Subject: Aircraft for our night shows, 20,000 a year

Hello,

We stage drone shows for cities and theme parks, in fleets of hundreds to thousands. We need a small quadcopter that carries one bright coloured light and flies as a single pixel. We plan on 20,000 a year. Venues renegotiate our fee every season, so we can pay 400 euros per aircraft with battery, without its case.

Each show lasts 15 minutes with the light on, outdoors, from -20 to 50 °C. We want at least 700 lumens of white at the lamps, with no dark side. Each aircraft must hold its place to within 10 cm. To ride out gusts, full thrust must be at least 1.8 times the flying weight, which may not exceed 650 g. We don't fly in rain, but a passing shower must not ruin a fleet.

Aircraft do brush against each other. Seen from above, the propellers must lie wholly inside a closed guard.

Our charging cases exist already. A bay is 360 x 360 mm and 160 mm high. Its floor has four foot holes, 5 mm across and 2 mm deep. Measured from the bay's centre, with x to the right and y to the rear, they lie at (20.7, ±19.4) and (-22, ±12) mm. Two sprung charging pins at (0, ±8.2) mm meet the aircraft 6.6 mm above the bottoms of those holes and supply 16.8 V at up to 1.2 A. The aircraft's own contacts must be dead outside the case.

Crews change batteries in the field, in the dark, so one hand tool must do. Batteries travel by air and need the UN 38.3 test; please keep them under 100 Wh.

Please send us a proposal, and be open about anything that you can't meet.

Regards,
Fleet purchasing

## Design

**What a flying pixel has to do**

I budget 570 g, so hover takes 5.6 N, or 1.4 N a rotor. The reserve of 1.8 asks for 10.1 N. A 15-minute show at 98 W (about 78 W for hover, the rest for light and electronics) takes 24.5 Wh. The propellers' load on each arm is 2.7 N upward at full thrust.

The price rules out machined structure and a separate heat sink. At 20,000 a year it favours moulds, and repeated pieces that share one.

**Choosing the layout**

| Question | Taken | Alternative | Why it loses |
|---|---|---|---|
| Propeller place | under the arms | above them | the arms would lie in the fast wake and block about 5% of each disc; the motors would lose their roof |
| Propeller size | 138 mm | 102 mm | hover power rises by 138/102, to 106 W; a show then takes 31 Wh |
| Four 18650 cells | upright, 37.6 mm square | flat in a row, 75 x 69 mm | even with its sides turned to the arms, it leaves 1 mm to the propeller circles in plan, so its shell would overlap them |
| Arms | four alike, let into the waist | one moulding with the waist | a larger, more complex mould, and one broken arm scraps the body |
| Guard | four alike quarters | one ring | a 320 mm moulding instead of one of 166 mm |
| Lamps | ring at the top, shining down | on the base, shining up | the heat is far from the propellers' inflow, and the battery door needs a lead or more contacts |

The motors stand on a 152 mm square. That leaves 14 mm between propeller circles, about 4 mm from tip to diffuser and 8 mm to the guard in plan.

**Rotors, and what carries them**

The motor is a bought 2004 outrunner of 1,500 rpm/V, which gives 6.4 mN m per ampere. The propeller screws straight to its bell.

| | Needed | Available |
|---|---|---|
| Hover | 2.2 A x 6.4 = 14 mN m | 18 mN m lasting |
| Full thrust | 4 A x 6.4 = 26 mN m | 26 mN m peak; the motor's rated 8 A would give 51 |

Full thrust is estimated at 2.7 N, at 14,500 rpm and 11.3 V. The pack's range is 12 to 16.8 V. The four motors then draw 4 x 4 A x 11.3 V = 181 W, or 12.6 A from the pack at 14.4 V, which is rated for 25 A. There is no gearbox, brake or encoder. Thrust passes through the bell's shoulder and a 683 bearing into the pod.

Each arm is a channel, open below. At its slender root the moment is 2.7 N x 63.5 mm = 171 N mm. Two side walls of 1.2 x 10 mm alone give 40 mm³, hence 4.3 MPa, against some 30 MPa that moist PA6-GF30 endures in fatigue. Strength in flight is no issue; vibration is. Hover is 177 turns a second, and I expect arm resonances near that, so every propeller is balanced after moulding. The resonances must still be worked out, and the arm stiffened if one meets hover.

Side struts tie the guard's left and right spokes to the waist, above the propellers.

An upright rim stands on the guard's rail. The rail alone ends 1 mm below the blade tips and would let a guard, cord or twig in above it. Aircraft in the same wind lean much alike, so I allow 5° between two of them. The side of one that comes in over a corner of the other goes about 30 mm before the spokes stop it, and sinks 30 x tan 5° = 2.6 mm on the way. The blades there reach a height of 59.8 mm, which asks for 62.4 mm; the rim's top is at 63 mm. It adds 16 g, and to an onlooker level with the aircraft, rail and rim hide about a sixth of the diffuser.

**Getting light out and heat away**

Four lobes of red, green, blue and white LEDs shine down between a white battery sleeve and the diffuser, so the battery throws no shadow outward. The white string gives 800 lm, and the processor caps the light at 8.5 W.

About 5 W become heat. An aluminium spreader leads it to the four arm covers, which close the arms anyway and lie in the propellers' inflow. At an estimated 5 K/W the board reaches 75 °C in air of 50 °C, just under its 80 °C limit. Above 6 K/W, which a test must rule out, the covers have to grow.

**A battery behind a door**

The pack holds 34.6 Wh. It slides up onto ten blades under the power board. The base is its door, held by four M2 screws, and carries the case contacts. Two spring pins touch pads on the pack's foot, so no lead ties the door to the aircraft. The diffuser stays on: its 38.6 mm opening passes the 37.6 mm pack. A rib in the sleeve allows only one orientation.

**Pieces and processes**

| Pieces | Material | Process | What it asks of the shape |
|---|---|---|---|
| Centre frame, arms, guard quarters, struts | PA6-GF30 | injection moulding | draft and cored bosses; one slide, for the frame's button and port |
| Propellers | PA6-GF30 | injection moulding | blunt 0.7 mm edges; balancing |
| Dome, diffuser | PC | injection moulding | walls of 1.25 mm |
| Base, button, button stop, carrier | PC-ABS | injection moulding | draft |
| Battery cradle | PC-ABS V0 | injection moulding | draft along the sleeve |
| Arm covers | aluminium 1050-H14 | stamping, anodising | 1.2 mm inside bends in 1.2 mm sheet |
| Heat spreader, ground plane | aluminium 5052-H32 | stamping; the spreader is also anodised | flat |
| Rim gaskets | foam | laser cutting | flat rings |
| Base gasket, button and battery pads | foam | die cutting | flat |
| Charging contacts | brass C260 | heading, gold plating | round |
| Five boards | FR4 | etching, reflow, varnish | masked contacts |

Motors, battery, antennas, radio modules, connectors, inserts and screws are bought.

**Boards, antennas and wires**

From the top: satellite antenna on its ground plane, receiver with compasses, flight board on silicone grommets, power board. The compass board hangs 26 mm above the power board, away from the motor currents. A centimetre-class RTK receiver is the dearest module, but the 10 cm target needs it.

Three wires run from each motor through its arm to a keyed plug. Flat harnesses join the boards, and coaxial leads serve the antennas. No wire crosses a moving joint.

**Building and mending it**

1. Set the inserts, socket, button and stop in the frame.
2. Screw the motors into the arms, lower the arms into the frame, and add struts and covers.
3. Hang spreader, light board and cradle from below.
4. Stack the boards and carrier from above, then the dome.
5. Fit diffuser, battery and base.
6. Join the guard into a ring, set it on the pods, and fit the propellers last.

To change a guard quarter, the ring lifts off whole after eight screws, and two more part the quarter from it, since the laps interlock. An arm is slower: its cover is clamped by the light stack, so the body must be opened above and below.

**Check against the brief**

- 20,000 a year: body, guard and sheet metal pieces come from moulds and dies, but cycle and assembly times, with 80,000 arms a year, aren't worked out yet.
- Bay of 360 x 360 x 160 mm: met, 320 x 320 x 140 mm.
- Foot holes and pins: met; pegs and contacts stand at the given places, contact faces 6.6 mm up, and the 3.1 mm peg tips enter the 5 mm holes.
- 650 g: met on the 570 g budget, which leaves 80 g; to be weighed.
- Thrust of 1.8 times weight: an estimated 4 x 2.7 / 5.6 = 1.9 with a warm pack, to be tested. Air of 50 °C is 9% thinner than at 20 °C, so the same speed gives 1.75, a miss: the 11.3 V limit must rise, or the weight fall. Missed with a pack soaked at -20 °C, which sags to an estimated 7.4 V under full load; the rotors then lift less than the weight, so packs must be loaded warm. A pack can cool again before the start, so the processor refuses take-off below a pack temperature that keeps the reserve to the end of a show, since the cooling air chills the cells in flight; it has to be found by test in air of -20 °C.
- 15 minutes: 24.5 of 34.6 Wh at room temperature; to be tested at -20 and 50 °C, and with a pack charged in the case, since the blocking diodes take a little of its 16.8 V and leave the pack short of full. In air of 50 °C the cells reach an estimated 67 °C, and the light dims at 68 °C; if they get hotter, the air slots must grow.
- 700 lm at the lamps: the white LEDs are rated for 800 lm, but give less when hot; to be tested in air of 50 °C, as are the diffuser's loss and evenness. No dark side: light leaves all round, but the waist hides it from straight above; the buyer has to say whether that counts.
- 10 cm: to be tested.
- Propellers inside a closed guard from above: met, by 8 mm. Rail and rim reach from below the blades to 2 mm above their highest part, so they fend off a wall or a guard level with them, and what comes in level above the rim passes over the blades. A corner that comes in tilted over another corner, a cord or twig that slopes down, and anything that drops between the spokes can still reach them. Stopping these takes a higher rim and a net; the buyer has to say whether they are wanted.
- Passing shower: to be tested. Seams shed rain, vents face down and boards are varnished, but I claim no water rating.
- Dead contacts: met, by two blocking diodes.
- One tool for the battery: met, a 1.5 mm hexagon key. The four small screws aren't captive, though, and can be dropped in the dark, so the base needs captive ones.
- Air freight: 34.6 Wh meets the limit; the UN 38.3 report must come with the bought pack.
- 400 euros: not costed; pieces, tools and assembly have to be priced. Shared moulds for arms and guard, covers that double as cooling fins, and motors without gears or encoders serve it.

Two more weak spots remain. The arm covers can be hot just after landing, and the loss of one rotor brings the aircraft down. The processor dims the light to a faint glow on the way home, so that the propellers cool the covers first and the crew still sees the aircraft come down; how early has to be measured. The show needs ground clear of people, and the processor stops all rotors before an aircraft could fall outside it. The size of that ground still has to be worked out from height, speed and wind.

Besides the open points above, three steps hold up the release:

1. Bump two aircraft together, level and tilted.
2. Work out the clear ground.
3. Program these three duties of the processor and try them in flight.

design.py (build123d, millimetres) builds the pieces and their assembly, and ends with product, the parts list, where each made piece names the folder of its shop programs. Its other words: bodies: what moves as one, the first standing still; joins: how the copies of a body hold; joints: a tree, each at 0 in the pose drawn; stops: copies that meet at the end of a range; followers: pushed along until they touch; cables: drawn only; order: each copy with the way it comes from, and how far; show: about six seconds of the product at work; bends: pressed aside as the other moves; yearly: how many are made in a year; spec: the ratings, loads, sizes and flows of such a product; drives: what moves each axis; balances: it walks, flies, swims or balances. Part 1 of 3:

FILE: design.py
"""Swarm light show quadcopter. The origin is on the centre line at the floor, and the button faces -y."""

from functools import cache
from math import cos, radians, sin, sqrt, tan

from build123d import *


# Rotors
MOTOR_AT = 76  # each motor's distance from both centre planes
POD_X = MOTOR_AT * sqrt(2)
ARM_TURNS = (225, 315, 45, 135)
ROTORS = ("near left", "near right", "far right", "far left")
HANDS = (1, -1, 1, -1)  # 1 turns anticlockwise from above
BLADE_TURNS = (31, 145, 36, 139)

# Moulding and screws
DRAFT = 0.6
SHUT_OFF = 4
PLAY, GATE_ROOM = 0.15, 0.6
TINY, SMALL, LARGE = 1.2, 1.6, 2  # thread-forming screws
PILOT = {TINY: 1, SMALL: 1.3, LARGE: 1.6}
CLEAR = {TINY: 1.5, SMALL: 1.9, LARGE: 2.4}
HEAD_ROOM = {SMALL: 3.4, LARGE: 4.2}
BOSS = {SMALL: 3.6, LARGE: 4.4}

# Waist: an octagon with a short face on each axis and a long one at each arm
WAIST_LOW, WAIST_TOP = 68.5, 92.5
WAIST_HALF, WAIST_DIAG, WAIST_CORNER = 40.7, 35.6, 1.5  # at its foot
WAIST_LEAN = 4
WAIST_WALL = 1.6
FLOOR_TOP = WAIST_LOW + WAIST_WALL
WINDOW_HALF = 19.1  # at the sill
BUTTON_SIZE, BUTTON_Z, BUTTON_GAP, BUTTON_PROUD = (8.9, 8.1), 87.3, 0.25, 0.3
BUTTON_FLANGE, BUTTON_IDLE = (11.6, 10, 1), 0.25  # it travels idly before it meets the switch
BUTTON_TIP, TIP_GIVE = (3, 2.5, 1.5), 0.45  # rubber bumper that presses the switch, and gives until the button meets its stop
BUTTON_PAD, BUTTON_PAD_NOTCH, BUTTON_PAD_Z = (8.2, 6.4, 3), (3.6, 2.9), 85.8  # foam return spring
PAD_ROOM, STOP_WEB, STOP_NOTCH, STOP_STILE = 2.7, (8.6, 8.4, 1.2), (5.2, 3.2), (2, 10.3)  # the button's stop
PORT_SIZE, PORT_BEZEL, PORT_Z = (5.2, 6.8), (7.2, 8.8, 0.5), 76.2
LIP_INSET, LIP_WALL, LIP_HIGH = 1.75, 1, 1.8  # locates dome and diffuser
GASKET, GASKET_GAP, GASKET_WIDE = 1.5, 1, 1.55  # closed-cell foam, free and squeezed
POST_AT, POST_SIDE, POST_CORE, POST_GRIP = 34.9, 7, 2.2, 5.5  # posts for dome and carrier
RIB = 1
WELL_HALF, WELL_CORNER, WELL_WALL, WELL_TOP, WELL_DRAFT = 19.6, 10.2, 1.2, 84.9, 2  # roofs the battery and leads it onto its blades
STACK_PITCH = 30.5  # standard board pattern, turned to the arms
STACK_AT = STACK_PITCH / sqrt(2)
STACK_BOSS, INSERT_D, INSERT_LONG = 6, 3, 3
ROOF_VENT, ROOF_VENT_AT, CORE_VENT = (3.2, 11, 1), 16, (8, 8, 2)  # over the grooves between the cells, and over their core
LAMP_SCREW_AT, LAMP_BOSS_TOP, LAMP_INSERT_HEAD = 28.6, 74.8, (4.6, 0.5)
LAMP_DOWELS, LAMP_DOWEL = [(-27.5, 0), (27.5, 0)], 2.3  # they locate the heat spreader

# Dome
DOME_LOW, DOME_TOP = WAIST_TOP + GASKET_GAP, 140
DOME_ROWS = [(DOME_LOW, 42.4, 37.3, 2), (DOME_LOW / 2 + DOME_TOP / 2, 31.9, 32.3, 2.8), (DOME_TOP, 21.4, 25.9, 10)]  # z, half width, half diagonal, corner
DOME_EDGE = 3.8
SHELL_WALL = 1.25
RECESS_D = 3.8
DOME_SEAT, DOME_POST_TOP = 101, 99.6

# Diffuser and base
DIFFUSER_TOP = WAIST_LOW - GASKET_GAP
DIFFUSER_ROWS = [(9.4, 25.2, 30.8, 10), (37, 32.9, 33.3, 3.5), (64.6, 40.6, 34.8, 2.4), (DIFFUSER_TOP, 40.7, 35.5, 2)]
BASE_UNDER, BASE_FLOOR, BASE_TOP, BASE_FOOT = 7, 8.2, 9, (24.5, 30.2, 9.7)
BASE_GASKET, BASE_GASKET_GAP, BASE_GASKET_WIDE = 4, 2.7, 4.1  # holds the diffuser up on its stops
DOOR_HALF = 19.3  # the opening in the diffuser's ledge, which the battery passes
BASE_LIP, LEDGE_LOW, LEDGE, STOP_SIDE = SHELL_WALL + 0.25, BASE_FLOOR + BASE_GASKET_GAP, 1.5, 6
FENCE_SIZE, FENCE_WALL, RIB_LOW = (24.6, 48), 1.3, 2.2
BASE_RIBS = [(-14.8, 46.6), (-17.9, 43.6), (-21, 37.6)]  # x, length
BASE_RIB, SKIRT_LOW = 1.5, 4
PEG_D, PEG_TIP, PEG_STEP = 4.1, 2.2, 2
PEGS = [(20.7, -19.4), (20.7, 19.4), (-22, -12), (-22, 12)]  # its feet, which key it in its case
BASE_SCREW_AT, BASE_BOSS, BASE_BOSS_TOP = 17.5, 5.4, 19  # in the grooves between the cells
BASE_SCREWS = [(0, -BASE_SCREW_AT), (BASE_SCREW_AT, 0), (0, BASE_SCREW_AT), (-BASE_SCREW_AT, 0)]
BOSS_NOTCH = (6.4, 20.4, 1.5)  # wide, how far out, and its corner
KEY_RIB, KEY_AT, KEY_LOW = (2, 1), 13.4, 8.6  # on the last boss, and reaches so far in: pack and base go on one way only
KEY_PIN, KEY_PIN_TOP = 2, 11.8  # on the base, in front of the other three bosses
BOARD_RESTS = [(7.5, 14.5), (-7.5, -14.5), (-7.5, 14.5), (7.5, -14.5)]  # the contact board has screws at the first two and a pin at the third
PACK_REST, PACK_REST_AT = (1.2, 7), 12.2  # a rib under each cell
CONTACTS = [(0, -8.2), (0, 8.2)]
CONTACT_HEAD, CONTACT_SHANK = (4, 2.6), (2.6, 2)  # across, long
CONTACT_EDGE, CONTACT_LEAD, CONTACT_HOLE = 0.6, 0.3, CONTACT_SHANK[0] + 0.2
INLET, INLET_LONG, INLET_AT = 1.3, 11, 9.5  # slots that let the battery's cooling air in, and water out
INLETS = [(x, y, INLET_LONG) for x in (-16.35, 14.5, 17.1) for y in (-INLET_AT, INLET_AT)] + [(x, 0, 2 * INLET_LONG) for x in (-8.8, -6, 6, 8.8)]  # x, y, length

# Arm, along x from the centre line
ARM_PLAN, ARM_FLARE = [(100, 4.2), (44, 7.1), (37.2, 18.6)], 21  # half widths on its top
ARM_TOP, ARM_TOP_BEND = [(50.5, 86), (35, 91.8)], 50
ARM_FOOT = FLOOR_TOP + 0.1
ARM_UNDER, ARM_UNDER_BEND = [(100, 76.7), (42.5, 75.3), (35.9, ARM_FOOT)], 12
ARM_LEAN, ARM_EDGE = 2, 0.7
ARM_CREASE, ARM_SWELL = 81.3, (1.2, 0.4)  # a crease along each flank, which stands so far out at the pod and at the flare
ARM_SIDE, ARM_ROOF, ROOT_WALL = 1.8, 1.4, 2.2
WIRE_WAY, WIRE_WAY_TOP, POD_NOTCH, POD_NOTCH_TOP = 10, 80.9, 4.3, 83
LUG_X, LUG_Y, LUG_SIZE, LUG_SEAT, LUG_WEB = 32.4, 11, (4, 7), 88, 1.6  # saddles on the frame's tall bosses, clear of the boards
FLANGE_FROM, FLANGE_TO, FLANGE_TOP = 17, 20.4, 91.5  # laps behind the window's jambs
COVER_WALL, COVER_SCREWS, COVER_RIB = 1.2, (52, 84), 0.8
COVER_LOW = WAIST_LOW - 0.1  # its tongue stands proud of the frame, so that the heat spreader is drawn against it
COVER_PLAN = [(25.2, 8), (46.5, 8), (52, 5.7), (93.4, 3.5), (93.4, 2.3)]  # half widths
COVER_RAMP_AT, COVER_RAMP, COVER_BEND, COVER_END, COVER_TAB = 36.6, 34, 1.2, 96.7, 5.9
COVER_HOLE, COVER_ROOF_END = 2.8, 32
COVER_VENT, COVER_VENT_AT = (24, 3), 68  # the propeller draws the cooling air out through it; no wire passes between its edge and the rib
POD_D, POD_LOW, POD_TOP, POD_DRAFT = 24.5, 70.5, 88, 0.8
POD_BORE, POD_FLOOR, POD_POST_TOP = 21.7, 1.6, 86.8
KEY = 1.2  # clocks the guard on the pod

# Guard
DISC_TOP, DISC_RECESS, DISC_DISH = 91, (21.6, 0.5), (6.4, 4.4)
DISC_WALL, SPIGOT_DEEP = 1.3, 1.7
RAIL_LOW, RAIL_TOP, RAIL_EDGE = 52.8, 56.2, 0.5
RIM_TOP, RIM_WALL = 63, 1.5  # an upright rim on the rail, which reaches past the blades
RAIL_OUTER = [(154.8, 34, 150), (161.7, 104.4, 38)]  # x, y and radius of the bends, mirrored about the diagonal
RAIL_INNER = [(148.7, 36, 100), (159.6, 101.9, 35)]
RAIL_FLANGE, RAIL_WALL = 1.5, 1.7  # an angle in section
LAP_SEAM, LAP_SCREW = 6, (151.4, 3.1)
LAP_LONG, LAP_LOW, LAP_FACE, LAP_BULGE, LAP_SKIRT, LAP_ROOT = 10, 51.6, 53.8, 1, 1, 7
LAP_SCREW_HEAD, LAP_SCREW_LONG = (3.2, 0.7), 4.5
SPOKE_TURN, SPOKE_WIDE, SPOKE_BLEND, SPOKE_GUSSET = 6.8, 4, 3, 6.5
SPOKE_OVER = [(16.5, DISC_TOP, 8), (80.8, 68.9, 7), (82.1, RAIL_TOP - 0.8)]  # radius from the motor, z, bend
SPOKE_UNDER = [(16.1, POD_TOP, 5), (77.1, 67, 4), (78.1, RAIL_TOP - 0.8)]
BRACE_R, BRACE_D, BRACE_Z = 60.6, 5.8, 71.8  # the strut's cup under a spoke
BRACE_BOSS, BRACE_SEAM = 4.8, 0.3  # boss under each spoke, and the gap between it and the cup
BRACE_SPIGOT, BRACE_DEEP = (3.2, 1.5), 4.4
BRACE_AT = (MOTOR_AT + BRACE_R * cos(radians(SPOKE_TURN)), MOTOR_AT - BRACE_R * sin(radians(SPOKE_TURN)))

# Side strut, along x
STRUT_LOW, STRUT_TOP, STRUT_WIDE = 66.8, 70, 7.2
STRUT_ROOT, STRUT_COLLAR = 41.1, (2.4, 8.4)
STRUT_FORK, STRUT_FORK_BEND, STRUT_BACK, STRUT_BACK_BEND = 116, 20, 123.6, 55
STRUT_TIP, STRUT_SLOT, STRUT_BAR = 3.8, (18.3, 58.5), 1.3
TONGUE_END, TONGUE_TOP, TUNNEL_ROOF, STRUT_SCREW_X, BRACE_SEAT = 31.8, 71.5, 1.1, 35.2, 68.7

# Propeller: radius, leading edge, trailing edge, height, pitch angle, thickness
BLADE = [(3, 3.6, -3.6, 58.2, 20, 2.2), (8, 4.6, -5.4, 58, 24, 1.8), (15, 6.3, -7.3, 57.7, 23, 1.6), (24, 7.4, -5.6, 57.9, 21, 1.5), (36, 8, -3.7, 58.1, 17, 1.35),
         (48, 7.9, -2.3, 58.2, 14, 1.25), (58, 7.6, -1.4, 58, 12, 1.2), (63, 6.9, -0.9, 57.9, 11, 1.2), (66.5, 5.2, -0.5, 57.8, 10, 1.15), (69, 1.9, -0.1, 57.7, 10, 1.15)]
BLADE_EDGE, BLADE_CAMBER = 0.7, 0.035  # blunt edges
HUB_D, HUB_LOW, HUB_SEAT = 11.6, 55.4, 57.6
PROP_PILOT, PROP_SCREWS = 1.5, [(0, -2.5), (0, 2.5)]  # standard T-mount: 1.5 pilot, two M2 5 apart
HUB_RING, STRUT_RING, STRUT_RING_AT, RING_HIGH = (11, 9.4), (4.2, 2.6), (121, -9), 0.5  # under a clockwise propeller, and under the strut beside its motor

# Motor 2004, measured from its mounting face toward the propeller
MOTOR_Z, MOTOR_HIGH, BELL_D, BELL_FROM = 74, 13, 24.5, 4.8
MOTOR_SCREW_CIRCLE, MOTOR_BASE = 12, (16.5, 2.6)  # standard four M2 on a 12 circle
STATOR_D, STATOR_FROM, STATOR_HIGH, TEETH, MAGNETS = 20, 5.2, 4, 12, 14
AIR_GAP, MAGNET, BELL_SKIRT = 0.2, (0.7, 3), 0.4  # arc magnets N48SH, thickness and width; their steel ring fills the rest of the skirt
TUBE_D, SHAFT_D, BEARING, BEARINGS_AT = 8.6, 3, (7, 3), (1.9, 6.6)  # bearings 683
CAP_FROM = 10.6

# Battery and cradle
CELL_D, CELL_LONG, CELL_SLEEVE, CELL_AT = 18.4, 65, 0.15, 9.45
PACK_LOW, PACK_FOOT, PACK_CAP, PACK_LEAD = 13.8, 0.6, 3.5, 0.6
PACK_TOP = PACK_LOW + PACK_FOOT + CELL_LONG + PACK_CAP
PACK_WEB, PACK_KEY, PACK_CORE = 14.4, KEY_AT - 0.4, 10  # foot and cap reach so far into three grooves, and into the key's
PACK_STOP, PACK_FLOAT = (3.8, 1.2), 0.5  # eight ribs in the well take the pack after that much lift
PULL_TAB, PULL_TAB_X, PULL_TAB_FOLD = (8, 26, 0.2), -7, 0.9
CHARGE_PINS, CHARGE_PAD = [(6.5, -2.5), (6.5, 2.5)], (3.6, 0.2)  # plus and minus; the pack's pads are sunk into its foot
PIN_FLANGE, PIN_BARREL, PIN_PLUNGER, PIN_TAIL, PIN_HOLE = (1.8, 0.4), (1.5, 2.9), 1, (0.5, 1.4), 0.7  # standard spring pin, 4.5 high when free
PAD, PAD_SIZE, PAD_AT = 3, (8, 7, 2), 16.5
CRADLE_LOW, CRADLE_WALL, CRADLE_EAR = 13, 1.1, (9.8, 1.6)
EAR_END, GUSSET_LONG = 32.2, 14
CRADLE_SHOULDER, CRADLE_HEAD, CRADLE_THREAD = (4, 1.7), (6, 1.5), 6.5  # the shoulder is longer than the ear is thick, and the foams hold the ear on the head
CRADLE_KEY, KEY_NOTCH = (3, 22.4), (3.6, 23, 0.8)  # wide, and how far out: the cradle goes into board and spreader one way only
HEADER, HEADER_AT, HEADER_GAP, HEADER_PLAY = (5, 21.5, 3), 5, 1.2, 0.5  # the gap is more than the pack's float
HEADER_WAYS, HEADER_PITCH, HEADER_BLADE, HEADER_PIN = 10, 2, (3, 0.6, 5), 1  # standard 2 mm blade battery connector

# Boards (half width, half diagonal, underside, thickness) and antennas
SPREADER = 1.5
LAMP_BOARD = (37.6, 32.6, COVER_LOW - SPREADER - 1, 1)
LAMP_HOLE, LAMP_CORNER, DOWEL_HOLE = (21, 11.6), 3, LAMP_DOWEL + 0.3
POWER_BOARD = (30, 32, 89.7, 1.6)
POWER_TONGUE = (8, 37.3)
STACK_CORE_TOP = POWER_BOARD[2] - INSERT_LONG - 1
STANDOFF, STANDOFF_STUD, GROMMET = 10, 4, (6, 4, 5.2)  # grommet: flange, neck, height
SHOULDER, SHOULDER_HEAD, SHOULDER_THREAD = (3, 4.8), (5.5, 1.5), 3
FLIGHT_BOARD = (25, 26.2, POWER_BOARD[2] + POWER_BOARD[3] + STANDOFF + SHOULDER[1] / 2 - 0.6, 1.2)
RECEIVER_BOARD = (20, 22, 117.3, 1.2)
RECEIVER_SCREW_AT = 18.4
CONTACT_BOARD = (21, 35.4, BASE_FLOOR + 1, 1)  # width, length; it stands clear of the floor
DECK, DECK_LOW, DECK_WALL = (23.5, 25, 4), 122, 1.2
LEG_FOOT, LEG_WIDE, FOOT_END, FOOT = 31.2, 18.5, 37.2, 1.4
GROUND_PLANE, PATCHES = (24.5, 25.5, 5, 0.4), [(30, 4), (25, 4)]
GROUND_PIN, GROUND_HOLE, FILM = 1.6, 2, (20, 12, 0.3)
LAMP_WINDOW, LAMP_WINDOW_AT = (12.6, 6.4, 1), 28.6
KERB, KERB_AT, KERB_TOP = (14.6, 9.2, 2), 29, 72  # keeps water on the floor out of the lamp's socket
SPREADER_WINDOW, SPREADER_WINDOW_AT = (13.6, 7.8, 1), 28  # 1.3 clear of the socket's solder
SWITCH_SIZE, SWITCH_STROKE, SWITCH_AT = (4.5, 2.6, 3.3), 0.2, 35.4  # side-push tactile switch
SWITCH_TIP, SWITCH_Z = SWITCH_AT + 2.1, POWER_BOARD[2] - SWITCH_SIZE[2] / 2
BUTTON_STROKE = BUTTON_IDLE + SWITCH_STROKE + TIP_GIVE
SERVICE_SOCKET = (7.6, 9, 6.4)

# Sockets: width, depth along the plug, thickness, and mouth (upright ones: middle) from the footprint's origin
SOCKETS = {
    "Motor socket": (12, 7.7, 2, 4.2),
    "Lamp socket": (10.8, 4.1, 4.2, 2.5), "Upright lamp socket": (10.8, 4.1, 4.2, 0.4),
    "Stack socket": (14, 4.3, 2.9, 2.6), "Upright stack socket": (14, 4.3, 2.9, 0.45),
    "Receiver socket": (8, 4.3, 2.9, 2.6), "Service lead socket": (6, 4.3, 2.9, 2.6),
}
PLUG_GRIP = {"Motor socket": 0.8}
PLUG_TIGHT = 0.04
PLUG_NOSE = {kind: 4.5 if kind == "Motor socket" else size[1] - 1.2 for kind, size in SOCKETS.items()}
MODULES = {"Wi-Fi module": (18, 14.3, 3.2), "Link module": (10.5, 15.5, 2.2), "Satellite receiver": (17, 22, 2.4)}
COAX_PLUG, COAX_AT = (2.2, 1.4), {"Wi-Fi module": (-5.6, 4.6), "Link module": (0, 5.2)}

# Places on the boards, which are turned 45 degrees so that their sides face the arms: x, y, turn, and 1 on top or -1 below
CORNER, MOTOR_SOCKET_AT = sqrt(0.5), 24.3
POWER_PARTS = {
    **{f"J{k + 1}": ("Motor socket", MOTOR_SOCKET_AT * round(cos(radians(turn - 45))), MOTOR_SOCKET_AT * round(sin(radians(turn - 45))), turn + 45, 1) for k, turn in enumerate(ARM_TURNS)},
    "J5": ("Battery socket", HEADER_AT, 0, 0, -1), "J6": ("Upright stack socket", 0, 13.5, 0, 1), "J7": ("Lamp socket", LAMP_WINDOW_AT * CORNER, LAMP_WINDOW_AT * CORNER, 135, 1),
    "SW1": ("Button switch", -SWITCH_AT * CORNER, -SWITCH_AT * CORNER, -45, -1),
}
FLIGHT_PARTS = {
    "J1": ("Stack socket", 0, 21.6, 180, 1), "J2": ("Receiver socket", 21.6, 0, 90, 1), "J3": ("Service lead socket", 0, -21.6, 0, 1),
    "U6": ("Wi-Fi module", -16.5, 0, 90, -1), "U7": ("Link module", 15.5, 0, -90, -1),
}
RECEIVER_PARTS = {"J1": ("Receiver socket", 16.6, 0, 90, -1), "U1": ("Satellite receiver", -0.5, 0, 180, -1)}
LAMP_PARTS = {"J1": ("Upright lamp socket", 0, LAMP_WINDOW_AT - 0.4, 0, 1)}
RECEIVER_COAX = (-14.5, -6.05)

UP = (Align.CENTER, Align.CENTER, Align.MIN)
DOWN = (Align.CENTER, Align.CENTER, Align.MAX)


def slope(angle):
    return tan(radians(angle))


def level(z):
    return Plane.XY.offset(z)


def octagon_corners(half, diag):
    side = diag * sqrt(2) - half
    return [(half, -side), (half, side), (side, half), (-side, half), (-half, side), (-half, -side), (-side, -half), (side, -half)]


def octagon(half, diag, corner):
    with BuildSketch() as outline:
        Polygon(*octagon_corners(half, diag), align=None)
        fillet(outline.vertices(), corner)
    return outline.sketch


def rounded(width, length, corner):
    with BuildSketch() as outline:
        RectangleRounded(width, length, corner)
    return outline.sketch


def bent(points):
    """A flat figure through (x, y) corners and (x, y, radius) bends."""
    with BuildSketch() as outline:
        with BuildLine():
            Polyline(*[p[:2] for p in points], close=True)
        make_face()
        for x, y, radius in (p for p in points if len(p) == 3):
            fillet(outline.vertices().sort_by_distance((x, y, 0))[0], radius)
    face = outline.sketch.face()
    return face if face.normal_at().Z > 0 else -face


def lofted(*rows):
    """A solid with straight flanks through (z, outline) rows."""
    return Solid.make_loft([outline.face().outer_wire().moved(Location((0, 0, z))) for z, outline in rows], ruled=True)


def across(outline, half=60):
    """An (x, z) outline drawn out to both sides of the XZ plane."""
    return Solid.extrude(Plane.XZ.offset(-half) * outline.face(), (0, -2 * half, 0))


def pin(d, foot, tip, angle=DRAFT, mode=Mode.ADD):
    """A drafted round boss or core pin at the current places: d across at z = tip, thicker toward z = foot."""
    big = d / 2 + abs(tip - foot) * slope(angle)
    with Locations((0, 0, min(foot, tip))):
        Cone(*((big, d / 2) if tip > foot else (d / 2, big)), abs(tip - foot), align=UP, mode=mode)


def rod(d, low, high, mode=Mode.ADD):
    with Locations((0, 0, low)):
        Cylinder(d / 2, high - low, align=UP, mode=mode)


def blade(width, length, foot, tip, angle=DRAFT, corner=0.3):
    """A drafted rib or slot about the z axis: width by length at z = tip, larger toward z = foot."""
    more = abs(tip - foot) * slope(angle)
    return lofted(*sorted([(foot, rounded(width + 2 * more, length + 2 * more, corner + more)), (tip, rounded(width, length, corner))], key=lambda row: row[0]))


def row(ways, pitch):
    return [(k - (ways - 1) / 2) * pitch for k in range(ways)]


def hand_ring(size, face):
    """The raised ring that stands for clockwise, under a face at that height."""
    with BuildPart() as ring:
        rod(size[0], face - RING_HIGH, face)
        rod(size[1], face - RING_HIGH, face, Mode.SUBTRACT)
    return ring.part


def waist(z, inset=0.0):
    grow = (z - WAIST_LOW) * slope(WAIST_LEAN) - inset
    return octagon(WAIST_HALF + grow, WAIST_DIAG + grow, max(WAIST_CORNER - inset, 0.8))


def waist_face(half, z):
    """The leaning outside of a waist wall that lies toward +x, with its origin at height z."""
    lean = radians(WAIST_LEAN)
    return Plane((half + (z - WAIST_LOW) * tan(lean), 0, z), x_dir=(0, 1, 0), z_dir=(cos(lean), 0, -sin(lean)))


def front_face(z):
    return Plane(Rot(0, 0, -90) * waist_face(WAIST_HALF, z).location)


def well(z, grow=0.0):
    """The battery well's outline, which narrows upward."""
    less = (z - WAIST_LOW) * slope(WELL_DRAFT) - grow
    return rounded(2 * (WELL_HALF - less), 2 * (WELL_HALF - less), WELL_CORNER - less)


def diagonal(radius, side=0.0):
    """Four places, one toward each arm."""
    return [Rot(0, 0, turn) * Pos(radius, side) for turn in ARM_TURNS]


DOME_POSTS = [(x, y) for y in (-POST_AT, POST_AT) for x in (-POST_SIDE, POST_SIDE)]
CARRIER_POSTS = [(y, x) for x, y in DOME_POSTS]
LUGS = diagonal(LUG_X, LUG_Y) + diagonal(LUG_X, -LUG_Y)
HEADER_PLACE = Rot(0, 0, 45) * Pos(HEADER_AT, 0)
COVER_ROOT, COVER_HALF = COVER_PLAN[0]
TONGUE_SEAT = COVER_LOW + COVER_WALL


@cache
def make_centre_frame():
    roof = WELL_TOP + WELL_WALL
    tunnel = (2 * (WAIST_HALF - TONGUE_END + GATE_ROOM), STRUT_WIDE + 2 * PLAY)
    with BuildPart() as frame:
        add(lofted((WAIST_LOW, waist(WAIST_LOW)), (WAIST_TOP, waist(WAIST_TOP))))
        add(lofted((FLOOR_TOP, waist(FLOOR_TOP, WAIST_WALL)), (WAIST_TOP + 1, waist(WAIST_TOP + 1, WAIST_WALL))), mode=Mode.SUBTRACT)
        with Locations(*diagonal(WAIST_DIAG)):  # windows for the arms
            add(blade(8, 2 * WINDOW_HALF, WAIST_TOP + 1, FLOOR_TOP), mode=Mode.SUBTRACT)
        with BuildSketch(level(WAIST_LOW)):  # lip inside the diffuser
            add(waist(WAIST_LOW, LIP_INSET))
            add(waist(WAIST_LOW, LIP_INSET + LIP_WALL), mode=Mode.SUBTRACT)
            with Locations(*diagonal(LUG_X)):
                Rectangle(BOSS[LARGE], 2 * LUG_Y + BOSS[LARGE], mode=Mode.SUBTRACT)
        extrude(amount=-LIP_HIGH)

        # Bosses for the arms, cored from below and braced against the battery well
        for side in (-1, 1):
            with Locations(*diagonal(LUG_X, side * LUG_Y)):
                pin(BOSS[LARGE], FLOOR_TOP, LUG_SEAT)
                add(Rot(0, 0, side * 30) * Pos(-6, 0) * blade(12, RIB, FLOOR_TOP, roof - 0.2))
                pin(POST_CORE, WAIST_LOW, LUG_SEAT - POST_GRIP, mode=Mode.SUBTRACT)
                rod(PILOT[LARGE], LUG_SEAT - POST_GRIP, LUG_SEAT, Mode.SUBTRACT)

        # Pockets for the tongues of the arm covers; the floor drains out over each tongue
        pocket = 2 * (COVER_HALF + PLAY)
        with Locations(*diagonal(COVER_ROOF_END - 5)):
            add(blade(10, pocket + 2 * WELL_WALL, FLOOR_TOP, TONGUE_SEAT + ARM_ROOF))
        with Locations(*diagonal(COVER_ROOT - PLAY + 8)):
            add(blade(16, pocket, WAIST_LOW, TONGUE_SEAT), mode=Mode.SUBTRACT)
        with Locations(*[at * Pos(0, 0, WAIST_LOW) for at in diagonal(COVER_ROOF_END)]):
            Box(8, pocket, WAIST_WALL, align=(Align.MIN, Align.CENTER, Align.MIN), mode=Mode.SUBTRACT)

        # Battery well, with a boss for the board stack on each side
        add(lofted((FLOOR_TOP, well(FLOOR_TOP, WELL_WALL)), (roof, well(roof, WELL_WALL))))
        with PolarLocations(STACK_AT, 4):
            pin(STACK_BOSS, FLOOR_TOP, POWER_BOARD[2])
            pin(STACK_BOSS - 2 * WELL_WALL, WAIST_LOW, STACK_CORE_TOP, mode=Mode.SUBTRACT)
            rod(INSERT_D, WELL_TOP, POWER_BOARD[2], Mode.SUBTRACT)
            add(Pos(-2, 0) * blade(4, 2.4, WAIST_LOW, WELL_TOP - 0.5), mode=Mode.SUBTRACT)
        add(lofted((WAIST_LOW, well(WAIST_LOW)), (WELL_TOP, well(WELL_TOP))), mode=Mode.SUBTRACT)
        with BuildSketch(level(WELL_TOP)):  # window for the pack's receptacle, and vents
            with Locations(HEADER_PLACE):
                RectangleRounded(*[size + 2 * HEADER_PLAY for size in HEADER[:2]], 1)
            RectangleRounded(*CORE_VENT, rotation=45)
            with PolarLocations(ROOF_VENT_AT, 4):
                RectangleRounded(*ROOF_VENT)
        extrude(amount=WELL_WALL, mode=Mode.SUBTRACT)
        for side in (-1, 1):  # stops over the rims of the cells
            with PolarLocations(WELL_HALF - PACK_STOP[0] / 2, 4):
                add(Pos(0, side * CELL_AT) * blade(*PACK_STOP, WELL_TOP + WELL_WALL / 2, PACK_TOP + PACK_FLOAT))

        # Posts for dome and carrier, cored from below and tied to the wall
        for turn, top in ((0, WAIST_TOP), (90, DOME_POST_TOP), (180, WAIST_TOP), (270, DOME_POST_TOP)):
            with Locations(*[Rot(0, 0, turn) * Pos(POST_AT, y) for y in (-POST_SIDE, POST_SIDE)]):
                pin(BOSS[SMALL] + 0.4, FLOOR_TOP, top)
                add((Pos(4.5, 0) * blade(7, RIB - 0.1, FLOOR_TOP, WAIST_TOP - 4)).split(waist_face(WAIST_HALF - POST_AT - 0.8, WAIST_LOW), Keep.BOTTOM))
                pin(POST_CORE, WAIST_LOW, top - POST_GRIP, mode=Mode.SUBTRACT)
                rod(PILOT[SMALL], top - POST_GRIP, top, Mode.SUBTRACT)

        # Tunnels for the tongues of the side struts
        with PolarLocations(0, 2):
            with Locations((STRUT_SCREW_X, 0)):
                add(blade(2 * (STRUT_SCREW_X - TONGUE_END + WELL_WALL + GATE_ROOM), tunnel[1] + 2 * WELL_WALL, FLOOR_TOP, TONGUE_TOP + TUNNEL_ROOF))
                rod(CLEAR[TINY], TONGUE_TOP, TONGUE_TOP + TUNNEL_ROOF, Mode.SUBTRACT)
            add(Pos(WAIST_HALF, 0) * blade(*tunnel, WAIST_LOW - LIP_HIGH, TONGUE_TOP), mode=Mode.SUBTRACT)

        # Bosses for the lamp's inserts, whose heads the covers' tongues are clamped on
        with Locations(*diagonal(LAMP_SCREW_AT)):
            pin(STACK_BOSS, FLOOR_TOP, LAMP_BOSS_TOP)
            add(Pos(-STACK_BOSS / 2, 0) * blade(3, 2 * RIB, FLOOR_TOP, LAMP_BOSS_TOP - 0.5))
            rod(LAMP_INSERT_HEAD[0] + 2 * PLAY, TONGUE_SEAT, TONGUE_SEAT + LAMP_INSERT_HEAD[1], Mode.SUBTRACT)
            rod(INSERT_D, TONGUE_SEAT, LAMP_BOSS_TOP - WELL_WALL, Mode.SUBTRACT)
        with Locations(*LAMP_DOWELS):
            pin(LAMP_DOWEL - 0.2, WAIST_LOW, COVER_LOW - SPREADER + 0.3, 5)
        extrude(level(FLOOR_TOP) * Pos(0, KERB_AT) * rounded(*KERB), amount=KERB_TOP - FLOOR_TOP)
        extrude(level(WAIST_LOW) * Pos(0, LAMP_WINDOW_AT) * rounded(*LAMP_WINDOW), amount=KERB_TOP - WAIST_LOW, mode=Mode.SUBTRACT)

        for x in (-PORT_SIZE[0] / 2, PORT_SIZE[0] / 2):  # ribs behind the service socket take the push of a plug
            add(Pos(x, SERVICE_SOCKET[2] + WAIST_WALL + 1.9 - WAIST_HALF) * blade(RIB, 4, FLOOR_TOP, PORT_Z - 1.5))

        # Button opening, and the service port with its bezel
        for z, size, corner, deep in ((BUTTON_Z, [s + 2 * BUTTON_GAP for s in BUTTON_SIZE], 1.7, WAIST_WALL + 0.2), (PORT_Z, PORT_SIZE, 0.5, WAIST_WALL + 0.2), (PORT_Z, PORT_BEZEL[:2], 1, PORT_BEZEL[2])):
            with BuildSketch(front_face(z)):
                RectangleRounded(*size, corner)
            extrude(amount=deep, dir=(0, 1, 0), mode=Mode.SUBTRACT)
    return frame.part


def arm_plan(inset=0.0, swell=0.0):
    """The arm from above, flaring toward its root; swell is 1 at the crease."""
    (x0, y0), (x1, y1), (x2, y2) = ARM_PLAN
    half = [(x0 + 2, y0 - inset - 0.1 + swell * ARM_SWELL[0]), (x1 - 0.55 * inset, y1 - inset + swell * ARM_SWELL[1], ARM_FLARE + inset), (x2 - 0.55 * inset, y2 - inset), (LUG_X - 2, y2 - inset)]
    return bent(half + [(x, -y, *r) for x, y, *r in reversed(half)])


def arm_top(drop=0.0, end=ARM_PLAN[0][0] + 4):
    """All that lies under the arm's top line, from the side."""
    (x0, z0), (x1, z1) = ARM_TOP
    return bent([(end, z0 - drop), (x0, z0 - drop, ARM_TOP_BEND), (x1, z1 - drop), (0, z1 - drop), (0, 40), (end, 40)])


def arm_edge(x):
    """Height of the arm's lower edge on its straight part."""
    (x0, z0), (x1, z1), _ = ARM_UNDER
    return z1 + (z0 - z1) * (x - x1) / (x0 - x1)


def arm_under(lift=0.0, end=ARM_PLAN[0][0] + 5):
    """All that lies under the arm's lower edge, from the side."""
    _, (x1, z1), (x2, z2) = ARM_UNDER
    return bent([(end, arm_edge(end) + lift), (x1 - 0.3 * lift, z1 + lift, ARM_UNDER_BEND + lift), (x2 - 0.3 * lift, z2 + lift), (0, z2 + lift), (0, 39), (end, 39)])


ROOT_BACK = waist_face(WAIST_DIAG, WAIST_LOW).offset(-WAIST_WALL)
POD_FLOOR_TOP = MOTOR_Z + POD_FLOOR
POD_NOTCH_END = POD_X - 6.8


def pod_notch():
    """Lets the motor's wires through the pod's wall and floor."""
    return Pos(POD_NOTCH_END - 4, 0) * blade(8, POD_NOTCH, FLOOR_TOP - 1, POD_NOTCH_TOP, 3)


def lug_block(y):
    """A lug before its saddle is cut."""
    return (Pos(LUG_X + LUG_SIZE[0] / 2, y) * blade(2 * LUG_SIZE[0], LUG_SIZE[1], ARM_FOOT, LUG_SEAT + LUG_WEB, 3, 1.2)).split(ROOT_BACK.offset(WAIST_WALL / 4), Keep.BOTTOM)


def flange_section(z, side):
    """Lies on the back of the arm's root, and reaches behind the jamb."""
    x, less = ROOT_BACK.origin.X + (z - ROOT_BACK.origin.Z) * slope(WAIST_LEAN), (z - ARM_FOOT) * slope(DRAFT)
    inner, middle, outer = FLANGE_FROM + less, FLANGE_FROM + 1 - less, FLANGE_TO - less
    return bent([(u, side * v) for u, v in ((x - WAIST_WALL, inner), (x + 0.4, inner), (x + 0.4, middle), (x, middle), (x, outer), (x - WAIST_WALL, outer))])


@cache
def make_arm():
    low, high, crown = FLOOR_TOP - 1, WAIST_TOP + 2, ARM_TOP[0][1]
    with BuildPart() as beam:
        add(lofted(*[(z, arm_plan((crown - z) * slope(ARM_LEAN), 1 - abs(z - ARM_CREASE) / (crown - ARM_CREASE))) for z in (low, ARM_CREASE, high)]))
        add(across(arm_top()), mode=Mode.INTERSECT)
        split(bisect_by=ROOT_BACK.offset(WAIST_WALL / 2))
        flanks = beam.edges().filter_by(lambda e: e.center().Z > crown - 0.1 and ARM_PLAN[2][0] < e.center().X < ARM_PLAN[0][0] and abs(e.center().Y) > 1)
        fillet(flanks, ARM_EDGE)
        add(across(arm_under()), mode=Mode.SUBTRACT)
    with BuildPart() as channel:
        add(lofted((low, arm_plan(ARM_SIDE - (crown - low) * slope(DRAFT))), (high, arm_plan(ARM_SIDE - (crown - high) * slope(DRAFT)))))
        add(across(arm_top(ARM_ROOF)), mode=Mode.INTERSECT)
        split(bisect_by=ROOT_BACK.offset(ROOT_WALL))
        with Locations((POD_X, 0)):
            pin(POD_D, high, low, mode=Mode.SUBTRACT)
    with BuildPart() as panel:  # fills the window in the waist
        add(Pos(WAIST_DIAG, 0) * blade(8, 2 * (WINDOW_HALF - PLAY), WAIST_TOP, ARM_FOOT))
        split(bisect_by=ROOT_BACK)
        split(bisect_by=ROOT_BACK.offset(WAIST_WALL), keep=Keep.BOTTOM)
    with BuildPart() as keel:  # two bosses and the rib between them tie the cover to the roof; the wires lie beside it
        add(Pos(sum(COVER_SCREWS) / 2, 0) * blade(COVER_SCREWS[1] - COVER_SCREWS[0], COVER_RIB, crown - 0.7, MOTOR_Z))
        with Locations(*[(x, 0) for x in COVER_SCREWS]):
            pin(BOSS[SMALL] - 0.3, crown - 0.7, MOTOR_Z)
            rod(PILOT[SMALL], MOTOR_Z, crown - ARM_ROOF - 0.5, Mode.SUBTRACT)
        add(across(arm_under()), mode=Mode.SUBTRACT)
    with BuildPart() as arm:
        add([beam.part, panel.part])
        with Locations((POD_X, 0)):
            pin(POD_D - 2 * (ARM_CREASE - POD_LOW) * slope(POD_DRAFT), ARM_CREASE, POD_LOW, POD_DRAFT)
            pin(POD_D - 2 * (POD_TOP - ARM_CREASE) * slope(POD_DRAFT), ARM_CREASE, POD_TOP, POD_DRAFT)
            pin(POD_BORE - 0.3, POD_TOP, POD_FLOOR_TOP, 0.7, Mode.SUBTRACT)
            pin(POD_BORE - 0.3, POD_LOW, MOTOR_Z, 1.5, Mode.SUBTRACT)
            pin(BOSS[LARGE], POD_FLOOR_TOP, POD_POST_TOP)
            pin(BEARING[0] - 0.3, MOTOR_Z, MOTOR_Z - 0.7, 6)  # pilot for the motor
            add(blade(RIB, POD_BORE + 0.6, POD_FLOOR_TOP, POD_TOP - 4))
            add(Pos(POD_BORE / 2 - 0.4, 0) * blade(2, KEY, POD_FLOOR_TOP, POD_TOP - 0.3))
            pin(POST_CORE + 0.2, MOTOR_Z - 0.7, POD_POST_TOP - 6.5, mode=Mode.SUBTRACT)
            rod(PILOT[LARGE], POD_POST_TOP - 5.6, POD_POST_TOP, Mode.SUBTRACT)
            with PolarLocations(MOTOR_SCREW_CIRCLE / 2, 4, 45):
                rod(CLEAR[LARGE], MOTOR_Z, POD_FLOOR_TOP, Mode.SUBTRACT)
        add(channel.part, mode=Mode.SUBTRACT)
        add(keel.part)
        for side in (-1, 1):
            add([lug_block(side * LUG_Y), lofted(*[(z, flange_section(z, side)) for z in (ARM_FOOT, FLANGE_TOP)])])
        with Locations((LUG_X, LUG_Y), (LUG_X, -LUG_Y)):
            add(Pos(-LUG_SIZE[0] / 2, 0) * blade(LUG_SIZE[0], LUG_SIZE[1] + 3, FLOOR_TOP, LUG_SEAT), mode=Mode.SUBTRACT)
            pin(BOSS[LARGE] + 0.2, FLOOR_TOP, LUG_SEAT, mode=Mode.SUBTRACT)
            rod(CLEAR[LARGE], LUG_SEAT, LUG_SEAT + LUG_WEB, Mode.SUBTRACT)
        add(Pos(WAIST_DIAG, 0) * blade(8, WIRE_WAY, low, WIRE_WAY_TOP), mode=Mode.SUBTRACT)  # way through the root for the wires and the cooling air
        add(pod_notch(), mode=Mode.SUBTRACT)
    return arm.part


def cover_line():
    """The corners of the arm cover's upper face from the side: tongue, ramp, blade, and the tab that shuts the pod's notch."""
    top, rise = TONGUE_SEAT, arm_edge(1) - arm_edge(0)
    knee = COVER_RAMP_AT + (arm_edge(COVER_RAMP_AT) - top) / (slope(COVER_RAMP) - rise)
    end = Vector(COVER_END, arm_edge(COVER_END))
    return [Vector(COVER_ROOT, top), Vector(COVER_RAMP_AT, top), Vector(knee, arm_edge(knee)), end, end + Vector(rise, -1).normalized() * COVER_TAB]


@cache
def make_arm_cover():
    """Closes and stiffens the arm's channel, and is the light's cooling fin: its tongue is clamped on the heat spreader, and its blade lies in the air that the propeller draws."""
    line = cover_line()
    down = [Vector((b - a).Y, (a - b).X).normalized() for a, b in zip(line, line[1:])]
    under = [corner + (before + after) * COVER_WALL / (1 + before.dot(after)) for corner, before, after in zip(line, [down[0], *down], [*down, down[-1]])]
    tight, wide = (COVER_BEND,), (COVER_BEND + COVER_WALL,)
    side = [(p.X, p.Y, *radius) for p, radius in zip(line + under[::-1], [(), tight, wide, wide, (), (), tight, tight, wide, ()])]
    half = [*COVER_PLAN, (POD_X, COVER_PLAN[-1][1])]
    with BuildPart() as cover:
        add(across(bent(side)))
        extrude(level(COVER_LOW - 1) * bent(half + [(x, -y) for x, y in reversed(half)]), amount=12, mode=Mode.INTERSECT)
        with BuildSketch(level(COVER_LOW)):
            with Locations((LAMP_SCREW_AT, 0)):
                Circle(COVER_HOLE / 2)
            with Locations(*[(x, 0) for x in COVER_SCREWS]):
                Circle(CLEAR[SMALL] / 2)
            with Locations((COVER_VENT_AT, 0)):
                SlotOverall(*COVER_VENT)
        extrude(amount=POD_TOP - COVER_LOW, mode=Mode.SUBTRACT)
    return cover.part


def notched(size, notch):
    """The corners of a pad with a notch in its upper edge."""
    half = [(size[0] / 2, -size[1] / 2), (size[0] / 2, size[1] / 2), (notch[0] / 2, size[1] / 2), (notch[0] / 2, size[1] / 2 - notch[1])]
    return [(x, y, 0.5) for x, y in half + [(-x, y) for x, y in reversed(half)]]


def rail_line(bends, inset=0.0):
    """All that lies inside one edge of the guard's rail, from seam to seam."""
    side = [(x - inset, y - 0.41 * inset * k, r + inset * (-1) ** k) for k, (x, y, r) in enumerate(bends)]
    return bent([(-LAP_SEAM, LAP_SEAM + PLAY), (side[0][0], LAP_SEAM + PLAY), *side, *[(y, x, r) for x, y, r in reversed(side)], (-LAP_SEAM, side[0][0])])


SPOKES = [Pos(MOTOR_AT, MOTOR_AT) * Rot(0, 0, turn) for turn in (-SPOKE_TURN, 90 + SPOKE_TURN)]

@cache
def make_guard_quarter():
    outer, inner, flange_low = RAIL_OUTER[0][0], RAIL_INNER[0][0], RAIL_TOP - RAIL_FLANGE
    foot = SPOKE_WIDE / 2 + (DISC_TOP - RAIL_TOP) * slope(DRAFT)
    half = [(SPOKE_WIDE / 2, DISC_TOP + 1), (foot, RAIL_TOP - 0.2, SPOKE_GUSSET), (foot + SPOKE_GUSSET + 0.5, RAIL_TOP - 0.2), (foot + SPOKE_GUSSET + 0.5, RAIL_LOW)]
    with BuildPart() as spoke:
        extrude(Plane.YZ * bent(half + [(-y, *rest) for y, *rest in reversed(half)]), amount=90)
        with Locations((BRACE_R, 0)):
            pin(BRACE_BOSS, BRACE_Z - 1, BRACE_Z + 8)
        add(across(bent([(POD_D / 2 - 1, DISC_TOP), *SPOKE_OVER, *reversed(SPOKE_UNDER), (POD_D / 2 - 1, POD_TOP)])), mode=Mode.INTERSECT)
        with Locations((BRACE_R, 0)):
            pin(BRACE_BOSS - 0.1, BRACE_Z + 2.4, BRACE_Z + BRACE_SEAM)
            pin(BRACE_SPIGOT[0] - 0.2, BRACE_Z + BRACE_SEAM, BRACE_Z - BRACE_SPIGOT[1], 3)
            rod(PILOT[SMALL], BRACE_Z - BRACE_SPIGOT[1], BRACE_Z - BRACE_SPIGOT[1] + BRACE_DEEP, Mode.SUBTRACT)
    seam, edge = LAP_SEAM + PLAY, outer - LAP_SKIRT - PLAY
    tip, root = seam - LAP_LONG, seam + LAP_ROOT
    with BuildPart() as tongue:
        extrude(level(LAP_LOW) * bent([(inner - LAP_BULGE, tip), (edge, tip), (edge, root), (inner, root), (inner - LAP_BULGE, seam + 2)]), amount=LAP_FACE - LAP_LOW)
        extrude(Plane.YZ * bent([(seam + 2, LAP_LOW), (root, LAP_LOW), (root, RAIL_LOW)]), amount=outer, mode=Mode.SUBTRACT)
    with BuildPart() as guard:
        extrude(level(RAIL_LOW) * rail_line(RAIL_OUTER), amount=RIM_TOP - RAIL_LOW)
        fillet(guard.edges().group_by(Axis.Z)[-1].filter_by(lambda e: max(e.center().X, e.center().Y) > 100), RAIL_EDGE)
        extrude(level(RAIL_LOW) * rail_line(RAIL_INNER), amount=RIM_TOP - RAIL_LOW, mode=Mode.SUBTRACT)
        extrude(level(RAIL_LOW) * rail_line(RAIL_OUTER, RAIL_WALL), amount=flange_low - RAIL_LOW, mode=Mode.SUBTRACT)
        # Room inside the rim, drafted, and cut a little past both seams
        add(lofted(*[(z, Pos(-PLAY, -PLAY) * rail_line(RAIL_OUTER, RIM_WALL - PLAY + (RIM_TOP - z) * slope(DRAFT))) for z in (RAIL_TOP, RIM_TOP + 1)]), mode=Mode.SUBTRACT)

        # Lap joint: a tongue at one end, as strong as the rail, which lies under the next quarter's screw pad
        extrude(Plane.YZ.offset(inner) * bent([(seam, RAIL_LOW), (seam + LAP_ROOT + 1, RAIL_LOW), (seam + 2 * LAP_ROOT, flange_low), (seam, flange_low)]), amount=edge - inner)
        add(tongue.part)
        with Locations((-LAP_SEAM, inner, LAP_FACE)):
            Box(LAP_LONG + 3, outer - LAP_SKIRT - inner, flange_low - LAP_FACE, align=Align.MIN)
            Box(LAP_LONG + PLAY, outer - LAP_SKIRT - inner, LAP_FACE - RAIL_LOW, align=(Align.MIN, Align.MIN, Align.MAX), mode=Mode.SUBTRACT)
        with Locations(LAP_SCREW):
            rod(CLEAR[SMALL], LAP_LOW, LAP_FACE, Mode.SUBTRACT)
        with Locations((-LAP_SCREW[1], LAP_SCREW[0])):
            rod(PILOT[SMALL], LAP_FACE, RAIL_TOP, Mode.SUBTRACT)

        # Disc on the pod, and the two spokes
        with BuildSketch(level(POD_TOP)) as disc:
            with Locations((MOTOR_AT, MOTOR_AT)):
                Circle(POD_D / 2)
            with Locations(*SPOKES):
                Rectangle(POD_D / 2 + SPOKE_BLEND - 0.2, SPOKE_WIDE - 0.3, align=(Align.MIN, Align.CENTER))
            fillet(disc.vertices().filter_by(lambda v: abs((Vector(v) - Vector(MOTOR_AT, MOTOR_AT)).length - POD_D / 2) < 0.01 and abs(v.Y - MOTOR_AT) > 0.01), SPOKE_BLEND)
        extrude(amount=DISC_TOP - POD_TOP)
        with Locations(*SPOKES):
            add(spoke.part)
        with Locations((MOTOR_AT, MOTOR_AT)):
            pin(POD_BORE - 0.4, POD_TOP, POD_TOP - SPIGOT_DEEP, 4)
            rod(DISC_RECESS[0], DISC_TOP - DISC_RECESS[1], DISC_TOP, Mode.SUBTRACT)
            rod(POD_BORE - 2.6, POD_TOP - SPIGOT_DEEP, DISC_TOP - DISC_RECESS[1] - DISC_WALL, Mode.SUBTRACT)
            pin(DISC_DISH[1] + 1.6, DISC_TOP - 1, POD_POST_TOP, 20)
            with Locations((0, 0, POD_TOP)):
                Cone(DISC_DISH[1] / 2, DISC_DISH[0] / 2, DISC_TOP - DISC_RECESS[1] - POD_TOP, align=UP, mode=Mode.SUBTRACT)
            rod(CLEAR[LARGE], POD_POST_TOP, POD_TOP, Mode.SUBTRACT)
            with Locations(Rot(0, 0, 45) * Pos(POD_BORE / 2, 0, POD_TOP)):
                Box(5, KEY + 2 * PLAY, SPIGOT_DEEP, align=DOWN, mode=Mode.SUBTRACT)
    return guard.part


def strut_edges(y):
    """Inner and outer x of a branch at y."""
    x, top = BRACE_AT
    return (STRUT_FORK + (x - STRUT_TIP / 2 - STRUT_FORK) * (y - STRUT_WIDE / 2) / (top - STRUT_WIDE / 2), STRUT_BACK + (x + STRUT_TIP / 2 - STRUT_BACK) * y / top)


@cache
def make_side_strut():
    x, y = BRACE_AT
    half = [(STRUT_ROOT, STRUT_WIDE / 2), (STRUT_FORK, STRUT_WIDE / 2, STRUT_FORK_BEND), (x - STRUT_TIP / 2, y), (x + STRUT_TIP / 2, y)]
    outline = bent(half + [(STRUT_BACK, 0, STRUT_BACK_BEND)] + [(u, -v, *r) for u, v, *r in reversed(half)])
    slot = [(strut_edges(v)[k] + STRUT_BAR * (1 - 2 * k), v, r) for k, v, r in ((0, STRUT_SLOT[0], 1.2), (0, STRUT_SLOT[1], 0.6), (1, STRUT_SLOT[1], 0.6), (1, STRUT_SLOT[0], 1.2))]
    with BuildPart() as strut:
        extrude(level(STRUT_LOW) * outline, amount=STRUT_TOP - STRUT_LOW)
        fillet(strut.edges().group_by(Axis.Z)[-1].filter_by(lambda e: e.length > STRUT_WIDE + 1), RAIL_EDGE)
        with BuildSketch(level(STRUT_LOW)):
            add(bent(slot))
            mirror(about=Plane.XZ)
        extrude(amount=STRUT_TOP - STRUT_LOW, mode=Mode.SUBTRACT)
        with BuildSketch(level(STRUT_LOW)):  # cored from below
            add(outline)
            offset(amount=-STRUT_BAR)
            with Locations((STRUT_ROOT + 4, 0)):
                Rectangle(100, 2 * (STRUT_SLOT[0] - STRUT_BAR), align=(Align.MIN, Align.CENTER), mode=Mode.INTERSECT)
        extrude(amount=STRUT_TOP - STRUT_LOW - ARM_ROOF, mode=Mode.SUBTRACT)
        add(Pos(*STRUT_RING_AT) * hand_ring(STRUT_RING, STRUT_TOP - ARM_ROOF))
        with BuildSketch(level(WAIST_LOW)):
            with Locations((STRUT_ROOT, 0)):
                RectangleRounded(*STRUT_COLLAR, 0.6, align=(Align.MIN, Align.CENTER))
            with Locations((TONGUE_END, 0)):
                RectangleRounded(STRUT_ROOT + 1.5 - TONGUE_END, STRUT_WIDE, 0.6, align=(Align.MIN, Align.CENTER))
        extrude(amount=TONGUE_TOP - WAIST_LOW)
        with BuildSketch(level(STRUT_LOW)):
            with Locations((STRUT_ROOT, 0)):
                RectangleRounded(*STRUT_COLLAR, 0.6, align=(Align.MIN, Align.CENTER))
        extrude(amount=WAIST_LOW - STRUT_LOW)
        with Locations((STRUT_SCREW_X, 0)):
            rod(PILOT[TINY], WAIST_LOW, TONGUE_TOP, Mode.SUBTRACT)
        with Locations((x, y), (x, -y)):
            pin(BRACE_D, WAIST_LOW, BRACE_Z)
            rod(BRACE_D - 0.05, STRUT_LOW, WAIST_LOW)
            pin(BRACE_SPIGOT[0], BRACE_Z, BRACE_Z - BRACE_SPIGOT[1], 3, Mode.SUBTRACT)
            rod(HEAD_ROOM[SMALL], STRUT_LOW, BRACE_SEAT, Mode.SUBTRACT)
            rod(CLEAR[SMALL], STRUT_LOW, BRACE_Z, Mode.SUBTRACT)
    return strut.part


def blade_line(row, side):
    """Points from trailing to leading edge: on the blade's back (side 1), its face (-1) or its mean line (0)."""
    r, lead, trail, z, angle, thick = row
    chord, points = lead - trail, []
    for t in (0, 0.2, 0.45, 0.7, 0.88, 1):
        mean = z + (t - 0.5) * chord * slope(angle) + 4 * BLADE_CAMBER * chord * t * (1 - t)
        points.append(Vector(r, trail + t * chord, mean + side * (BLADE_EDGE + (thick - BLADE_EDGE) * 2.6 * t * sqrt(1 - t)) / 2))
    return points


def blade_curve(points):
    return Edge.make_spline(points, parameters=[0, 0.2, 0.45, 0.7, 0.88, 1])


@cache
def make_propeller_ccw():
    sections = []
    for row in BLADE:
        back, face = blade_line(row, 1), blade_line(row, -1)
        sections.append(Wire([blade_curve(back), Edge.make_line(back[-1], face[-1]), blade_curve(face), Edge.make_line(face[0], back[0])]))
    seat = MOTOR_Z - MOTOR_HIGH
    with BuildPart() as propeller:
        with PolarLocations(0, 2):
            add(Solid.make_loft(sections))
        pin(HUB_D - 0.2, BLADE[0][3], seat, 2)
        pin(HUB_D - 0.2, BLADE[0][3], HUB_LOW, 2)
        with BuildSketch(level(HUB_LOW)):
            SlotCenterToCenter(2 * PROP_SCREWS[1][1], HEAD_ROOM[LARGE], rotation=90)
        extrude(amount=HUB_SEAT - HUB_LOW, mode=Mode.SUBTRACT)
        rod(PROP_PILOT + 0.05, HUB_SEAT, seat, Mode.SUBTRACT)
        with Locations(*PROP_SCREWS):
            rod(2.2, HUB_SEAT, seat, Mode.SUBTRACT)
    return propeller.part


@cache
def make_propeller_cw():
    with BuildPart() as propeller:
        mirror(make_propeller_ccw(), about=Plane.XZ)
        add(hand_ring(HUB_RING, HUB_LOW))
    return propeller.part


def shell_section(row, wall):
    z, half, diag, corner = row
    return octagon(half - 1.08 * wall, diag - 1.02 * wall, corner - wall).face().outer_wire().moved(Location((0, 0, z)))


def dome_skin(wall=0.0):
    """The dome as a solid; with a wall, the room inside it."""
    with BuildPart() as skin:
        add(Solid.make_loft([shell_section(row, wall) for row in DOME_ROWS]))
        if wall:
            split(bisect_by=level(DOME_TOP - wall), keep=Keep.BOTTOM)
        fillet(skin.edges().group_by(Axis.Z)[-1], DOME_EDGE - wall)
    return skin.part


@cache
def make_dome():
    lip = LIP_INSET + PLAY
    with BuildPart() as room:
        add(dome_skin(SHELL_WALL))
        add(lofted((DOME_LOW, waist(WAIST_TOP, lip + LIP_WALL)), (DOME_TOP, waist(WAIST_TOP, lip + LIP_WALL + 1))), mode=Mode.INTERSECT)
        for x, y in DOME_POSTS:  # the screw wells, joined fully to the wall
            add(Pos(x, y + 2 * y / POST_AT) * blade(RECESS_D + 2, RECESS_D + 6, DOME_TOP - 20, DOME_POST_TOP, corner=RECESS_D / 2 + 0.9), mode=Mode.SUBTRACT)
    with BuildPart() as dome:
        add(dome_skin())
        add(room.part, mode=Mode.SUBTRACT)
        with BuildSketch(level(DOME_LOW)):
            add(waist(WAIST_TOP, lip))
            add(waist(WAIST_TOP, lip + LIP_WALL), mode=Mode.SUBTRACT)
        extrude(amount=-LIP_HIGH)
        with Locations(*[(0, side * DOME_ROWS[0][1], DOME_LOW) for side in (-1, 1)]):  # room for the button, whichever way round the dome goes on
            Box(BUTTON_FLANGE[0] + 1, 8, LIP_HIGH, align=DOWN, mode=Mode.SUBTRACT)
        with Locations(*DOME_POSTS):
            pin(RECESS_D - 0.2, DOME_TOP - 20, DOME_SEAT, mode=Mode.SUBTRACT)
            rod(CLEAR[SMALL], DOME_POST_TOP, DOME_SEAT, Mode.SUBTRACT)
    return dome.part


def diffuser_skin(wall=0.0):
    """The diffuser as a solid, a taper under an upright band; with a wall, the room inside it."""
    sections = [shell_section(row, wall) for row in DIFFUSER_ROWS]
    with BuildPart() as skin:
        add([Solid.make_loft(sections[:3]), Solid.make_loft(sections[2:], ruled=True)])
    return skin.part


def lower_rim(inset=0.0):
    """The outline where diffuser and base meet."""
    return octagon(*[size - inset for size in DIFFUSER_ROWS[0][1:]])


BASE_TRAY = BASE_LIP + LIP_WALL
BASE_GASKET_INSET = BASE_TRAY + PLAY


def lower_opening(inset):
    """The corners of the opening in the diffuser's ledge or the base's gasket, which is notched round the cradle's bosses."""
    half, diag, corner = (size - inset for size in DIFFUSER_ROWS[0][1:])
    wide, reach, radius = BOSS_NOTCH
    side = diag * sqrt(2) - half
    quarter = [(half, -side, corner), (half, -wide / 2, 0.5), (reach, 0.9 - wide / 2, radius), (reach, wide / 2 - 0.9, radius), (half, wide / 2, 0.5), (half, side, corner)]
    return [(x * c - y * s, x * s + y * c, r) for c, s in ((1, 0), (0, 1), (-1, 0), (0, -1)) for x, y, r in quarter]


@cache
def make_diffuser():
    low, stop = DIFFUSER_ROWS[0][0], WAIST_LOW - LIP_HIGH
    with BuildPart() as room:
        add(diffuser_skin(SHELL_WALL))
        split(bisect_by=level(LEDGE_LOW + LEDGE))
        for side in (-1, 1):  # stops under the frame's lip, which set the gasket's squeeze
            with PolarLocations(WAIST_HALF, 4):
                add(Pos(0, side * STOP_SIDE) * blade(2 * (LIP_INSET + LIP_WALL) - 0.3, RIB - 0.2, stop - 8, stop), mode=Mode.SUBTRACT)
    with BuildPart() as diffuser:
        add(diffuser_skin())
        add(room.part, mode=Mode.SUBTRACT)
        extrude(level(low) * lower_rim(BASE_LIP - 0.2), amount=LEDGE_LOW - low, mode=Mode.SUBTRACT)  # ledge for the base's gasket
        extrude(level(LEDGE_LOW) * bent(lower_opening(DIFFUSER_ROWS[0][1] - DOOR_HALF)), amount=LEDGE, mode=Mode.SUBTRACT)
    return diffuser.part


CONTACT_TOP = CONTACT_BOARD[2] + CONTACT_BOARD[3]
